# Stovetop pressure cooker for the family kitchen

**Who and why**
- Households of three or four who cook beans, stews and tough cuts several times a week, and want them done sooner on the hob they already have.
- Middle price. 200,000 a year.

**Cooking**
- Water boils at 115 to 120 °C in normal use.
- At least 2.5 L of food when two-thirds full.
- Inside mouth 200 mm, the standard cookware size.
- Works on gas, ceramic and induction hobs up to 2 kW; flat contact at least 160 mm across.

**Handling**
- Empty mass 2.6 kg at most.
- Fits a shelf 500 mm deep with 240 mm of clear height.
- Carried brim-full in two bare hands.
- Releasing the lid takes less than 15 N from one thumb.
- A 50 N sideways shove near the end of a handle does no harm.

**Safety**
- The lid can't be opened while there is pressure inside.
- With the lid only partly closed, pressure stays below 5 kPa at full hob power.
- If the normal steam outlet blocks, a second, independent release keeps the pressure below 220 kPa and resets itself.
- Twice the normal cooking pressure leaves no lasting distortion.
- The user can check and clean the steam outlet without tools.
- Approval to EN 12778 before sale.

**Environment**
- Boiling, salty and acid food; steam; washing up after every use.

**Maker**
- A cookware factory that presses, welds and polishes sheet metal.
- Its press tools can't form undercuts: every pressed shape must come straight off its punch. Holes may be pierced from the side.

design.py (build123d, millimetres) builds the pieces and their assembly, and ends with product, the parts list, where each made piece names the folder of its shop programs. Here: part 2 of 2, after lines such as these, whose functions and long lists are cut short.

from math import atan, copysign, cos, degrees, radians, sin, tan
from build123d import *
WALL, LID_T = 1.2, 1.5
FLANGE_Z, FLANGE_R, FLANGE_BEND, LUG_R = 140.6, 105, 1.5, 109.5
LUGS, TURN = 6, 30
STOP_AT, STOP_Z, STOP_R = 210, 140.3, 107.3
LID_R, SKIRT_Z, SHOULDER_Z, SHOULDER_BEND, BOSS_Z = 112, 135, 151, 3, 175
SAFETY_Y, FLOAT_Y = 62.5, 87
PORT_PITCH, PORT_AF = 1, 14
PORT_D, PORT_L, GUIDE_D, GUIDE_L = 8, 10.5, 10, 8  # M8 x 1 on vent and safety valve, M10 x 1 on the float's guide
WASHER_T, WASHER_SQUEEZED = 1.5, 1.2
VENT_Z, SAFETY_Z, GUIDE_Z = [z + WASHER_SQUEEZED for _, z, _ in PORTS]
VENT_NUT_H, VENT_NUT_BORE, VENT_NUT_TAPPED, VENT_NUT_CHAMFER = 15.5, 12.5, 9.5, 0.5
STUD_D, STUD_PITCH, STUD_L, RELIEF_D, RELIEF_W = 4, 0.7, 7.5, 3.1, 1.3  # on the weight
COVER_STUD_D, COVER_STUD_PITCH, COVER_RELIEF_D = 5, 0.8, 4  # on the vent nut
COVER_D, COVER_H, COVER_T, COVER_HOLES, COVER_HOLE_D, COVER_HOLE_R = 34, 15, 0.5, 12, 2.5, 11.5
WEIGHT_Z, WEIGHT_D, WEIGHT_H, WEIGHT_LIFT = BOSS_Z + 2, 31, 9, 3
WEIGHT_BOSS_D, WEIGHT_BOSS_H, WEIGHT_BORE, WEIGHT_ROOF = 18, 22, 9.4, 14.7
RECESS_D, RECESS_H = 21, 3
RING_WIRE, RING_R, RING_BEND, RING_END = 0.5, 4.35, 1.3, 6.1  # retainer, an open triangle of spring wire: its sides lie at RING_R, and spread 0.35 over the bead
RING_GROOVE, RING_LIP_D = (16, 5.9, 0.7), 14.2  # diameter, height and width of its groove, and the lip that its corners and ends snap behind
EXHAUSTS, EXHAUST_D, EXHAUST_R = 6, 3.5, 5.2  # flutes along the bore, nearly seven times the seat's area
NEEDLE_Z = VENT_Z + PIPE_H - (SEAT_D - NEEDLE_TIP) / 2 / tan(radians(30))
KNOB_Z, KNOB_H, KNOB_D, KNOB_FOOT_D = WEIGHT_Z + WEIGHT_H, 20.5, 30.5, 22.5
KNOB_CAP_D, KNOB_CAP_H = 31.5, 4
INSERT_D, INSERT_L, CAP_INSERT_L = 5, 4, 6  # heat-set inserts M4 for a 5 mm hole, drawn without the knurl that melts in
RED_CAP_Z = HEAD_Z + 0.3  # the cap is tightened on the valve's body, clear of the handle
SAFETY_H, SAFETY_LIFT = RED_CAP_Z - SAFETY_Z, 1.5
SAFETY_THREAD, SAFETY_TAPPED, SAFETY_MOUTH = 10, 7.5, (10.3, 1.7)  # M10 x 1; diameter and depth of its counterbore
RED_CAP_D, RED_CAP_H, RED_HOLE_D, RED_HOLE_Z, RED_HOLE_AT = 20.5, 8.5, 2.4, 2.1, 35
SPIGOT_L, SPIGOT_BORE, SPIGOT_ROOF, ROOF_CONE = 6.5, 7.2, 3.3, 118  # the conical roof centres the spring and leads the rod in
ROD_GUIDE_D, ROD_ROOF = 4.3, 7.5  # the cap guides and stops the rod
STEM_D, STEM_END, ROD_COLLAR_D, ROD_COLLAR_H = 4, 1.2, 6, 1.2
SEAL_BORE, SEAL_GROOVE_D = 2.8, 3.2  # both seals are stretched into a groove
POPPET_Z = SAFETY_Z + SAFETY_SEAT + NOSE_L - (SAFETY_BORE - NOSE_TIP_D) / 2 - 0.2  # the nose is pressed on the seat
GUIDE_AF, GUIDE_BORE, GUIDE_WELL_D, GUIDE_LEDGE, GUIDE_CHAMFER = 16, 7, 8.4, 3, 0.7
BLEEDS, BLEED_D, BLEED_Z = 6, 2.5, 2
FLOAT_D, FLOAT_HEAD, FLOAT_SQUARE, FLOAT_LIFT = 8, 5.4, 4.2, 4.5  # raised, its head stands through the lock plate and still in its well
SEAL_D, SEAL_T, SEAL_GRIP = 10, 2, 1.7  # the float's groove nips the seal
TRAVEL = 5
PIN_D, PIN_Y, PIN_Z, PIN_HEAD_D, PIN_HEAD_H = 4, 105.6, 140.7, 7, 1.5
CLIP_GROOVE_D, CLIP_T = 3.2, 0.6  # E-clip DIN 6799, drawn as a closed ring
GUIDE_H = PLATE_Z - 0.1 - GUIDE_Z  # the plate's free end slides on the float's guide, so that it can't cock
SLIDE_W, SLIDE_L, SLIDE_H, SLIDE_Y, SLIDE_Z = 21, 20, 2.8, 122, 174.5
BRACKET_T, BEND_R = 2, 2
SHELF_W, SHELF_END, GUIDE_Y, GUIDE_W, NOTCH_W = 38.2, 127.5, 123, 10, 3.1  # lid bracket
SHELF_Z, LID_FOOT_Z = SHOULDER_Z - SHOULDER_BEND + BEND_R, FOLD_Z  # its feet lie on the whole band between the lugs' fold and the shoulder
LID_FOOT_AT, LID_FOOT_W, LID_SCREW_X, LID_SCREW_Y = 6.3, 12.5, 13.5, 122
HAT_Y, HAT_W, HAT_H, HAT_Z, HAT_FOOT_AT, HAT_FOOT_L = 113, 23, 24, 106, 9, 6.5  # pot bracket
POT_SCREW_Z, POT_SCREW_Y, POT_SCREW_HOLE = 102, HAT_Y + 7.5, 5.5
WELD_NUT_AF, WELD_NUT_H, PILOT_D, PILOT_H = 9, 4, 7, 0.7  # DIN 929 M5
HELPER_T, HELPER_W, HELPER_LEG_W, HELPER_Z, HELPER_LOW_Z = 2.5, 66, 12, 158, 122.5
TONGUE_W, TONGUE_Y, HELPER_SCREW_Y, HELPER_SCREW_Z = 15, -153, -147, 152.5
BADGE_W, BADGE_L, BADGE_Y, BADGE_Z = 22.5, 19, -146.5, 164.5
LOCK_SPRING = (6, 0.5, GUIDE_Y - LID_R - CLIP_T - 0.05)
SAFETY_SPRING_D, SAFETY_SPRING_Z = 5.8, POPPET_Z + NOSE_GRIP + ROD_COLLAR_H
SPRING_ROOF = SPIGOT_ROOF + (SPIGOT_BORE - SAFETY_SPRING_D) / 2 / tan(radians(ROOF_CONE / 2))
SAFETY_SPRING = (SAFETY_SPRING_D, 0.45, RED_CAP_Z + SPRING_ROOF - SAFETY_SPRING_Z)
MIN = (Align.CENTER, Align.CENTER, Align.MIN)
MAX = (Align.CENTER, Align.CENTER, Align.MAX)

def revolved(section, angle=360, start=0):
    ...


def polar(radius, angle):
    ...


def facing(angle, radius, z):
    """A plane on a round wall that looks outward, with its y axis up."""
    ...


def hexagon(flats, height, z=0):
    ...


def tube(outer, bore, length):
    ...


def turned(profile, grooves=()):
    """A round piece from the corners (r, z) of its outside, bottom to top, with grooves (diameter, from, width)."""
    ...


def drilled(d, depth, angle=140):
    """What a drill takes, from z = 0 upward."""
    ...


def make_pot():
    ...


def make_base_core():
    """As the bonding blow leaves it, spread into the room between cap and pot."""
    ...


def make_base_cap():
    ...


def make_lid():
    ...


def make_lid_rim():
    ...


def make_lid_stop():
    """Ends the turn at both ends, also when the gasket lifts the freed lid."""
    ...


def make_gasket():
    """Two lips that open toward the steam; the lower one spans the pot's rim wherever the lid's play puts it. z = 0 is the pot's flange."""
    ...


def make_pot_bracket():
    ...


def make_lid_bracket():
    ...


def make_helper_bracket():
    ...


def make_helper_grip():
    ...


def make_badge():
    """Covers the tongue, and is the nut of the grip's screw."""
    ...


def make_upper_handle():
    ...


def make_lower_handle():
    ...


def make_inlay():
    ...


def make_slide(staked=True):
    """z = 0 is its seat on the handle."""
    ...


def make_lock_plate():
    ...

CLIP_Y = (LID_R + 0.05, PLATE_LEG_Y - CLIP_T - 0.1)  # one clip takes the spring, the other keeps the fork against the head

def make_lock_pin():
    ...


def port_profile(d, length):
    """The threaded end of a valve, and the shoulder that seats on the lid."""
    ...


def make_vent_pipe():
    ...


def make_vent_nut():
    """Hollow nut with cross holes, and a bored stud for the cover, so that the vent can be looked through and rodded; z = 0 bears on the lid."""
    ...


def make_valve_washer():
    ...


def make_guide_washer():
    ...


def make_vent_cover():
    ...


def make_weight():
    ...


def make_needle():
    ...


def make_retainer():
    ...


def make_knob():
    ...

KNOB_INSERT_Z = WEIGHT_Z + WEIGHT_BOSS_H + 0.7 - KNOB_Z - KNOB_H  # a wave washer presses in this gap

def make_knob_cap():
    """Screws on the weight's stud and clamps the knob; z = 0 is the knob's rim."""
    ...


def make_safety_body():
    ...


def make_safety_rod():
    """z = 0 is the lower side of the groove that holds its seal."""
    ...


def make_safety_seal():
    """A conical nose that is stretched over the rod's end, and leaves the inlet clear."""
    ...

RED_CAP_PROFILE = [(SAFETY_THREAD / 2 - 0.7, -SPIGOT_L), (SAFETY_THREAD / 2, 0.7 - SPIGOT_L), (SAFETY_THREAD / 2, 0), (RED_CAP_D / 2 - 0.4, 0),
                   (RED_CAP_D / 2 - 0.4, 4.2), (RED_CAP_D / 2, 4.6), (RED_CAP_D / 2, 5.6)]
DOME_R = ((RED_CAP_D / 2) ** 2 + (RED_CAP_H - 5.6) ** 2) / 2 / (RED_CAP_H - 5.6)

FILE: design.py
def make_safety_cap():
    with BuildSketch() as section:
        with BuildLine():
            Polyline((0, RED_CAP_H), (0, -SPIGOT_L), *RED_CAP_PROFILE)
            RadiusArc(RED_CAP_PROFILE[-1], (0, RED_CAP_H), -DOME_R)
        make_face()
    with BuildPart() as cap:
        add(revolved(section.sketch))
        with Locations((0, 0, -SPIGOT_L)):
            add(drilled(SPIGOT_BORE, SPIGOT_L + SPIGOT_ROOF, ROOF_CONE), mode=Mode.SUBTRACT)
        Cylinder(ROD_GUIDE_D / 2, ROD_ROOF, align=MIN, mode=Mode.SUBTRACT)
        with Locations(facing(0, 0, RED_HOLE_Z), facing(90, 0, RED_HOLE_Z)):
            Hole(RED_HOLE_D / 2)
    return cap.part


def make_valve_seal():
    return tube(SEAL_D, SEAL_BORE, SEAL_T)


def make_float_guide():
    with BuildPart() as guide:
        add(turned(port_profile(GUIDE_D, GUIDE_L)))
        add(hexagon(GUIDE_AF, GUIDE_H))
        Hole(GUIDE_BORE / 2)
        with Locations((0, 0, GUIDE_H)):  # well for the float's head
            CounterSinkHole(GUIDE_WELL_D / 2, GUIDE_WELL_D / 2 + GUIDE_CHAMFER, GUIDE_H - GUIDE_LEDGE, 90)
        with Locations([facing(k * 360 / BLEEDS, 0, BLEED_Z) for k in range(BLEEDS // 2)]):  # air and steam leave here while the float is down
            Hole(BLEED_D / 2)
    return guide.part


FLOAT_SEAL_Z = -(GUIDE_LEDGE + GUIDE_L + FLOAT_LIFT + SEAL_T)
FLOAT_SQUARE_Z = FLOAT_SEAL_Z + SEAL_T + 0.5
FLOAT_PROFILE = [(STEM_D / 2 - 0.4, FLOAT_SEAL_Z - STEM_END), (STEM_D / 2, FLOAT_SEAL_Z - STEM_END + 0.4), (STEM_D / 2, 0), (FLOAT_D / 2, 0),
                 (FLOAT_D / 2, FLOAT_HEAD - 0.6), (FLOAT_D / 2 - 0.6, FLOAT_HEAD)]


def make_float():
    """z = 0 rests on the ledge in the guide."""
    with BuildPart() as piece:
        add(turned(FLOAT_PROFILE, [(SEAL_GROOVE_D, FLOAT_SEAL_Z, SEAL_GRIP)]))
        Box(FLOAT_SQUARE, FLOAT_SQUARE, -FLOAT_SQUARE_Z, align=MAX)
    return piece.part


def make_lock_spring():
    outer, wire, length = LOCK_SPRING
    return tube(outer, outer - 2 * wire, length)


def make_safety_spring():
    outer, wire, length = SAFETY_SPRING
    return tube(outer, outer - 2 * wire, length)


# Bought parts
def pan_screw(d, length, head_d, head_h):
    return turned([(d / 2 - 0.6, -length), (d / 2, 0.6 - length), (d / 2, 0), (head_d / 2, 0), (head_d / 2, head_h * 0.45), (head_d * 0.3, head_h)])


def hex_nut(d, flats, height):
    with BuildPart() as nut:
        add(hexagon(flats, height))
        Hole(d / 2)
    return nut.part


def make_weld_nut():
    """z = 0 lies on the bracket, and the pilot stands in its hole."""
    with BuildPart() as nut:
        add(hexagon(WELD_NUT_AF, WELD_NUT_H - PILOT_H))
        Cylinder(PILOT_D / 2, PILOT_H, align=MAX)
        Hole(5 / 2)
    return nut.part


COVER_NUT_PROFILE = [(5, 0), (5, 7.5), (10, 7.5), (10, 11.5)]  # DIN 466 M5


def make_cover_nut():
    with BuildPart() as nut:
        add(turned(COVER_NUT_PROFILE))
        Hole(COVER_STUD_D / 2)
    return nut.part


def heat_set_insert(length):
    with BuildPart() as insert:
        Cylinder(INSERT_D / 2, length, align=MAX)
        Hole(STUD_D / 2)
    return insert.part


if __name__ == "__main__":
    washer, washer_drop = make_valve_washer(), (WASHER_T + WASHER_SQUEEZED) / 2
    valve_nut_h, guide_nut_h, under_lid = 6.8, 4, WASHER_SQUEEZED + LID_T
    wave_washer, lid_screw = tube(9, 4.3, 0.5), pan_screw(4.2, 13, 8, 3.5)
    DOWN, OUT = (180, 0, 0), (-90, 0, 0)
    cover_z = BOSS_Z - LID_T - VENT_NUT_H - COVER_T
    assembly = Compound(children=[
        Location() * make_pot(),  # Pot-1
        Location() * make_base_core(),  # Base core-1
        Location() * make_base_cap(),  # Base cap-1
        Location() * make_pot_bracket(),  # Pot bracket-1
        Location((0, HAT_Y - BRACKET_T, POT_SCREW_Z), (90, 0, 0)) * make_weld_nut(),  # Weld nut-1
        Location() * make_lower_handle(),  # Lower handle-1
        Location((0, POT_SCREW_Y, POT_SCREW_Z), OUT) * tube(10, 5.3, 0.5),  # Lock washer-1
        Location((0, POT_SCREW_Y + 0.5, POT_SCREW_Z), OUT) * pan_screw(5, 16, 9.5, 3.7),  # Lower handle screw-1
        Location() * make_helper_bracket(),  # Helper bracket-1
        Location() * make_helper_grip(),  # Helper grip-1
        Location((0, BADGE_Y, HELPER_Z)) * make_badge(),  # Badge-1
        Location((0, HELPER_SCREW_Y, HELPER_Z), DOWN) * heat_set_insert(INSERT_L),  # Insert-1
        Location((0, HELPER_SCREW_Y, HELPER_SCREW_Z), DOWN) * wave_washer,  # Wave washer-1
        Location((0, HELPER_SCREW_Y, HELPER_SCREW_Z - 0.5), DOWN) * pan_screw(4, 10, 8, 3.1),  # Grip screw-1
        Location() * make_lid(),  # Lid-1
        Location() * make_lid_rim(),  # Lid rim-1
        facing(STOP_AT, STOP_R, STOP_Z).location * make_lid_stop(),  # Lid stop-1
        Location((0, 0, FLANGE_Z + WALL)) * make_gasket(),  # Gasket-1
        Location() * make_lid_bracket(),  # Lid bracket-1
        Location() * make_upper_handle(),  # Upper handle-1
        *[Location((x, LID_SCREW_Y, SHELF_Z), DOWN) * lid_screw for x in (-LID_SCREW_X, LID_SCREW_X)],  # Upper handle screw
        Location() * make_inlay(),  # Inlay-1
        Location((0, SLIDE_Y, SLIDE_Z)) * make_slide(),  # Slide-1
        Location() * make_lock_plate(),  # Lock plate-1
        Location((0, PIN_Y, PIN_Z), OUT) * make_lock_pin(),  # Lock pin-1
        *[Location((0, y, PIN_Z), OUT) * tube(7, CLIP_GROOVE_D, CLIP_T) for y in CLIP_Y],  # Clip
        Location((0, GUIDE_Y - LOCK_SPRING[2], PIN_Z), OUT) * make_lock_spring(),  # Lock spring-1
        *[Location((0, y, z - washer_drop)) * washer for y, z in ((0, VENT_Z), (SAFETY_Y, SAFETY_Z))],  # Valve washer
        Location((0, FLOAT_Y, GUIDE_Z - washer_drop)) * make_guide_washer(),  # Guide washer-1
        Location((0, SAFETY_Y, SAFETY_Z - under_lid), DOWN) * hex_nut(PORT_D, 13, valve_nut_h),  # Valve nut-1
        Location((0, FLOAT_Y, GUIDE_Z - under_lid), DOWN) * hex_nut(GUIDE_D, 14, guide_nut_h),  # Guide nut-1
        Location((0, 0, VENT_Z)) * make_vent_pipe(),  # Vent pipe-1
        Location((0, 0, BOSS_Z - LID_T), DOWN) * make_vent_nut(),  # Vent nut-1
        Location((0, 0, cover_z)) * make_vent_cover(),  # Vent cover-1
        Location((0, 0, cover_z), DOWN) * make_cover_nut(),  # Cover nut-1
        Location((0, 0, WEIGHT_Z)) * make_weight(),  # Weight-1
        Location((0, 0, NEEDLE_Z)) * make_needle(),  # Needle-1
        Location((0, 0, WEIGHT_Z + RING_GROOVE[1] + RING_WIRE / 2)) * make_retainer(),  # Retainer-1
        Location((0, 0, KNOB_Z)) * make_knob(),  # Knob-1
        Location((0, 0, KNOB_Z + KNOB_H)) * make_knob_cap(),  # Knob cap-1
        Location((0, 0, KNOB_Z + KNOB_H + KNOB_INSERT_Z), DOWN) * heat_set_insert(CAP_INSERT_L),  # Cap insert-1
        Location((0, 0, WEIGHT_Z + WEIGHT_BOSS_H)) * wave_washer,  # Wave washer-2
        Location((0, SAFETY_Y, SAFETY_Z)) * make_safety_body(),  # Safety body-1
        Location((0, SAFETY_Y, POPPET_Z)) * make_safety_rod(),  # Safety rod-1
        Location((0, SAFETY_Y, POPPET_Z)) * make_safety_seal(),  # Safety seal-1
        Location((0, SAFETY_Y, SAFETY_SPRING_Z)) * make_safety_spring(),  # Safety spring-1
        Location((0, SAFETY_Y, RED_CAP_Z), (0, 0, RED_HOLE_AT)) * make_safety_cap(),  # Safety cap-1
        Location((0, FLOAT_Y, GUIDE_Z)) * make_float_guide(),  # Float guide-1
        Location((0, FLOAT_Y, GUIDE_Z + GUIDE_LEDGE)) * make_float(),  # Float-1
        Location((0, FLOAT_Y, GUIDE_Z + GUIDE_LEDGE + FLOAT_SEAL_Z)) * make_valve_seal(),  # Valve seal-1
    ])

    STEEL, SHINY, BLACK, ORANGE, RUBBER = "stainless steel", "polished stainless steel", "#1b1b1b plastic", "#fa6e3c plastic", "#e6e4dc silicone"

    made = {"stainless steel 304": {"Pot": SHINY, "Lid": SHINY, "Lid rim": SHINY, "Lid stop": STEEL, "Helper bracket": SHINY, "Pot bracket": STEEL, "Lid bracket": STEEL, "Lock plate": STEEL, "Vent cover": STEEL,
                                    "Lock spring": STEEL, "Safety spring": STEEL, "Lock pin": STEEL, "Safety rod": STEEL,
                                    "Weight": SHINY, "Needle": STEEL, "Vent pipe": STEEL, "Vent nut": STEEL, "Safety body": STEEL, "Float guide": STEEL},
            "stainless spring steel 301": {"Retainer": STEEL},
            "stainless steel 430": {"Base cap": SHINY},
            "aluminium 1050-H14": {"Base core": "aluminium"},
            "aluminium 6061-T6": {"Safety cap": "#a0141e anodised aluminium"},
            "aluminium 5052-H32": {"Float": "aluminium"},
            "bakelite": {"Upper handle": BLACK, "Lower handle": BLACK, "Helper grip": BLACK, "Knob": BLACK},
            "PA6": {"Inlay": ORANGE, "Badge": "#6e2a2a plastic"},
            "PA6-GF30": {"Slide": BLACK, "Knob cap": ORANGE},
            "silicone": {"Gasket": RUBBER, "Valve washer": RUBBER, "Guide washer": RUBBER, "Valve seal": RUBBER, "Safety seal": RUBBER}}
    pieces = {name: {"folder": name.lower().replace(" ", "_"), "material": material, "finish": finish} for material, names in made.items() for name, finish in names.items()}
    for name, size in {"Lower handle screw": "ISO7045 M5x16", "Lock washer": "DIN137 M5", "Grip screw": "ISO7045 M4x10", "Upper handle screw": "TAPPING 4.2x13",
                       "Clip": "DIN6799 3.2", "Wave washer": "DIN137 M4", "Valve nut": "hexagon nut ISO 8673 M8x1", "Guide nut": "panel nut M10x1, 14 across flats",
                       "Weld nut": "weld nut DIN 929 M5", "Cover nut": "knurled nut DIN 466 M5"}.items():
        pieces[name] = {"bought": size, "material": "stainless steel 304", "finish": STEEL}
    pieces["Insert"], pieces["Cap insert"] = {"bought": "INSERT M4x4"}, {"bought": "INSERT M4x6"}
    pieces["Retainer"]["flexible"] = True
    ABOVE, BELOW, BACK, FRONT = [0, 0, 1], [0, 0, -1], [0, 1, 0], [0, -1, 0]

    def put(copies, side, travel=25):
        return {"put": copies if isinstance(copies, list) else [copies], "from": side, "travel": travel}

    pieces["Slide"]["set"] = pieces["Base core"]["set"] = True
    port = (True, PORT_D, PORT_PITCH, -PORT_L, -under_lid)
    for name, threads in {"Vent pipe": [port], "Float guide": [(True, GUIDE_D, PORT_PITCH, -GUIDE_L, -under_lid)],
                          "Safety body": [port, (False, SAFETY_THREAD, PORT_PITCH, SAFETY_H - SAFETY_TAPPED, SAFETY_H - SAFETY_MOUTH[1])],
                          "Safety cap": [(True, SAFETY_THREAD, PORT_PITCH, -SPIGOT_L, -1.5 * PORT_PITCH)],
                          "Vent nut": [(False, PORT_D, PORT_PITCH, 0, VENT_NUT_TAPPED), (True, COVER_STUD_D, COVER_STUD_PITCH, VENT_NUT_H + RELIEF_W, VENT_NUT_H + STUD_L)],
                          "Weight": [(True, STUD_D, STUD_PITCH, WEIGHT_BOSS_H + RELIEF_W, WEIGHT_BOSS_H + STUD_L)],
                          "Valve nut": [(False, PORT_D, PORT_PITCH, 0, valve_nut_h)], "Guide nut": [(False, GUIDE_D, PORT_PITCH, 0, guide_nut_h)],
                          "Weld nut": [(False, 5, 0.8, -PILOT_H, WELD_NUT_H - PILOT_H)], "Cover nut": [(False, COVER_STUD_D, COVER_STUD_PITCH, 0, COVER_NUT_PROFILE[-1][1])]}.items():
        pieces[name]["threads"] = [{"male": male, "d": d, "pitch": pitch, "from": [0, 0, low], "to": [0, 0, high]} for male, d, pitch, low, high in threads]

    product = {
        "name": "Pressure cooker",
        "yearly": 200000,
        "pieces": pieces,
        "bodies": {
            "pot": ["Pot-1"],
            "gasket": ["Gasket-1"],
            "lid": ["Lid-1", "Lid rim-1", "Lid stop-1", "Lid bracket-1", "Upper handle-1", "Upper handle screw-1", "Upper handle screw-2", "Inlay-1", "Lock spring-1", "Safety spring-1",
                    "Valve washer-1", "Valve washer-2", "Guide washer-1", "Valve nut-1", "Guide nut-1", "Vent pipe-1", "Vent nut-1", "Vent cover-1", "Cover nut-1",
                    "Safety body-1", "Safety cap-1", "Float guide-1"],
            "lock": ["Slide-1", "Lock plate-1", "Lock pin-1", "Clip-1", "Clip-2"],
            "float": ["Float-1", "Valve seal-1"],
            "weight": ["Weight-1", "Needle-1", "Retainer-1", "Knob-1", "Knob cap-1", "Cap insert-1", "Wave washer-2"],
            "relief": ["Safety rod-1", "Safety seal-1"]},
        "joins": [
            ["Base core-1", "Base cap-1", "weld"], ["Base core-1", "Pot-1", "weld"],  # impact bonded: one blow at 500 C pressure-welds the whole faces
            ["Weld nut-1", "Pot bracket-1", "weld"], ["Pot bracket-1", "Pot-1", "weld"], ["Lid bracket-1", "Lid rim-1", "weld"],  # projection welds; the pips, which melt flat, are left off
            ["Helper bracket-1", "Pot-1", "weld"],  # spot welds
            ["Lid rim-1", "Lid-1", "weld"], ["Lid stop-1", "Lid rim-1", "weld"],  # laser welds right through, polished flush and passivated
            ["Lid bracket-1", "Lid-1", "weld"],  # laser weld in the flare between each foot and the shoulder, under the handle
            ["Insert-1", "Badge-1", "press"], ["Cap insert-1", "Knob cap-1", "press"],  # knurled, and melted in
            ["Needle-1", "Weight-1", "press"], ["Retainer-1", "Weight-1", "snap"], ["Inlay-1", "Upper handle-1", "snap"], ["Slide-1", "Lock plate-1", "stake"]],
        "joints": [
            # Lift and twist are one bayonet between lid and pot, and the gasket travels in the lid
            {"name": "lift", "type": "slide", "on": "pot", "moves": "gasket", "at": [0, 0, FLANGE_Z], "axis": [0, 0, 1], "range": [0, 80],
             "after": {"lock": TRAVEL, "twist": TURN}, "comes_out": True, "holds_by": "hand"},
            {"name": "twist", "type": "hinge", "on": "gasket", "moves": "lid", "at": [0, 0, FLANGE_Z], "axis": [0, 0, 1], "range": [0, TURN], "after": {"lock": TRAVEL}},
            # The lock moves only while the float is down; when the lid is turned shut, the lug's ramp draws it without the thumb
            {"name": "lock", "type": "slide", "on": "lid", "moves": "lock", "at": [0, GUIDE_Y, PIN_Z], "axis": [0, 1, 0], "range": [0, TRAVEL]},
            {"name": "float", "type": "slide", "on": "lid", "moves": "float", "at": [0, FLOAT_Y, GUIDE_Z], "axis": [0, 0, 1], "range": [0, FLOAT_LIFT], "holds_by": "load"},
            # The weight also spins and rocks, and a pull of about 3 N takes it off past its retainer
            {"name": "weight", "type": "slide", "on": "lid", "moves": "weight", "at": [0, 0, WEIGHT_Z], "axis": [0, 0, 1], "range": [0, WEIGHT_LIFT], "holds_by": "load"},
            {"name": "relief", "type": "slide", "on": "lid", "moves": "relief", "at": [0, SAFETY_Y, SAFETY_Z], "axis": [0, 0, 1], "range": [0, SAFETY_LIFT], "holds_by": "load"}],
        "stops": [
            {"joint": "twist", "at": 0, "between": ["Lid stop-1", "Pot-1"]}, {"joint": "twist", "at": TURN, "between": ["Lid stop-1", "Pot-1"]},
            {"joint": "lock", "at": 0, "between": ["Clip-1", "Lid rim-1"]}, {"joint": "lock", "at": TRAVEL, "between": ["Slide-1", "Upper handle-1"]},
            {"joint": "float", "at": 0, "between": ["Float-1", "Float guide-1"]}, {"joint": "float", "at": FLOAT_LIFT, "between": ["Valve seal-1", "Float guide-1"]},
            {"joint": "weight", "at": 0, "between": ["Needle-1", "Vent pipe-1"]}, {"joint": "weight", "at": WEIGHT_LIFT, "between": ["Retainer-1", "Vent pipe-1"]},
            {"joint": "relief", "at": 0, "between": ["Safety seal-1", "Safety body-1"]}, {"joint": "relief", "at": SAFETY_LIFT, "between": ["Safety rod-1", "Safety cap-1"]}],
        "springs": [
            {"copy": "Lock spring-1", "from": ["lid", [0, GUIDE_Y, PIN_Z]], "to": ["lock", [0, GUIDE_Y - LOCK_SPRING[2], PIN_Z]]},
            {"copy": "Safety spring-1", "from": ["lid", [0, SAFETY_Y, RED_CAP_Z + SPRING_ROOF]], "to": ["relief", [0, SAFETY_Y, SAFETY_SPRING_Z]]}],
        "order": [
            {"put": ["Base cap-1"]}, put("Base core-1", ABOVE, 25), put("Pot-1", ABOVE, 25),
            {"group": "hat", "steps": [{"put": ["Pot bracket-1"]}, put("Weld nut-1", FRONT)]}, put("@hat", BACK), put("Helper bracket-1", FRONT),
            put("Lower handle-1", BACK), put("Lock washer-1", BACK, 50), put("Lower handle screw-1", BACK, 60), put("Helper grip-1", BELOW),
            {"group": "badge", "steps": [{"put": ["Badge-1"]}, put("Insert-1", BELOW)]}, put("@badge", ABOVE), put("Wave washer-1", BELOW), put("Grip screw-1", BELOW),
            {"group": "cover", "steps": [
                {"put": ["Lid-1"]}, put("Lid rim-1", BELOW), put("Lid stop-1", [*polar(1, STOP_AT), 0], 10),
                put("Lid bracket-1", BACK), put("Lock spring-1", BELOW), put("Lock pin-1", BACK, 30), put(["Clip-1", "Clip-2"], BELOW),
                put(["Valve washer-1", "Guide washer-1"], ABOVE), put(["Vent pipe-1", "Float guide-1"], ABOVE),
                put(["Vent nut-1", "Guide nut-1"], BELOW), put("Vent cover-1", BELOW), put("Cover nut-1", BELOW),
                put("Float-1", ABOVE, 30), put("Valve seal-1", BELOW),
                {"group": "handle", "steps": [{"put": ["Upper handle-1"]}, put("Inlay-1", ABOVE), put("Lock plate-1", BELOW, 50), put("Slide-1", ABOVE)]},
                put("@handle", ABOVE, 50), put(["Upper handle screw-1", "Upper handle screw-2"], BELOW, 35),
                {"group": "safety valve", "steps": [
                    {"put": ["Safety body-1"]}, {"group": "poppet", "steps": [{"put": ["Safety rod-1"]}, put("Safety seal-1", BELOW)]},
                    put("@poppet", ABOVE), put("Safety spring-1", ABOVE), put("Safety cap-1", ABOVE), put("Valve washer-2", BELOW)]},
                put("@safety valve", ABOVE, 30), put("Valve nut-1", BELOW), put("Gasket-1", BELOW)]},
            {**put("@cover", ABOVE, 60), "turn": {"at": [0, 0, 0], "axis": [0, 0, 1], "angle": TURN}},  # the lock pin rides over its lug on the way
            {"group": "regulator", "steps": [
                {"put": ["Weight-1"]}, put("Needle-1", BELOW), {"put": ["Retainer-1"], "path": [[0, 0.5, 0], [0, 0, -25]]},  # with its legs pinched together, corners first
                put("Knob-1", ABOVE), put("Wave washer-2", ABOVE),
                {"group": "top", "steps": [{"put": ["Knob cap-1"]}, put("Cap insert-1", BELOW)]}, put("@top", ABOVE)]},
            put("@regulator", ABOVE)],
        "show": [
            {"move": {"float": FLOAT_LIFT}, "seconds": 0.5}, {"move": {"weight": WEIGHT_LIFT}, "seconds": 0.4}, {"move": {"weight": 0}, "seconds": 0.4},
            {"move": {"float": 0}, "seconds": 0.4}, {"move": {"lock": TRAVEL}, "seconds": 0.5}, {"move": {"twist": TURN}, "seconds": 0.9},
            {"move": {"lift": 60}, "seconds": 1}, {"move": {"lift": 0}, "seconds": 0.9}, {"move": {"twist": 0}, "seconds": 0.8}, {"move": {"lock": 0}, "seconds": 0.3}],
        "carries": [{"on": ["Pot-1"], "newtons": 50}],  # a brim-full pot of stew
        "spec": {
            "size": [2 * LID_R, None, KNOB_Z + KNOB_H + KNOB_CAP_H], "grams": 2760,
            "loads": [{"in": "Pot-1", "bar": 2}, {"in": "Lid-1", "bar": 2},  # proof pressure, above the safety valve at full lift
                      *[{"on": handle, "newtons": 45, "way": ABOVE} for handle in ("Lower handle-1", "Helper grip-1")]],  # lifted full, in two hands
            "work": [{"drive": "lock", "by": "finger", "out": "lock", "travel": TRAVEL}],
            "flows": [
                {"of": "steam", "bar": 0.8, "in": [0, 0, VENT_Z - PORT_L + 1], "out": [0, EXHAUST_R, WEIGHT_Z + WEIGHT_LIFT + RECESS_H + 1], "open": {"weight": WEIGHT_LIFT}, "shut": {"weight": 0}},
                {"of": "steam", "bar": 1.7, "in": [0, SAFETY_Y, SAFETY_Z - PORT_L + 1], "out": [*facing(RED_HOLE_AT, RED_CAP_D / 2 - 2, RED_CAP_Z + RED_HOLE_Z).origin + (0, SAFETY_Y)],
                 "open": {"relief": SAFETY_LIFT}, "shut": {"relief": 0}},
                {"of": "steam", "bar": 0.8, "in": [(FLOAT_SQUARE + GUIDE_BORE) / 4, FLOAT_Y, GUIDE_Z - GUIDE_L - SEAL_T - 1], "out": [0, FLOAT_Y + GUIDE_AF / 2 - 1, GUIDE_Z + BLEED_Z],
                 "open": {"float": 0}, "shut": {"float": FLOAT_LIFT}}]},
    }
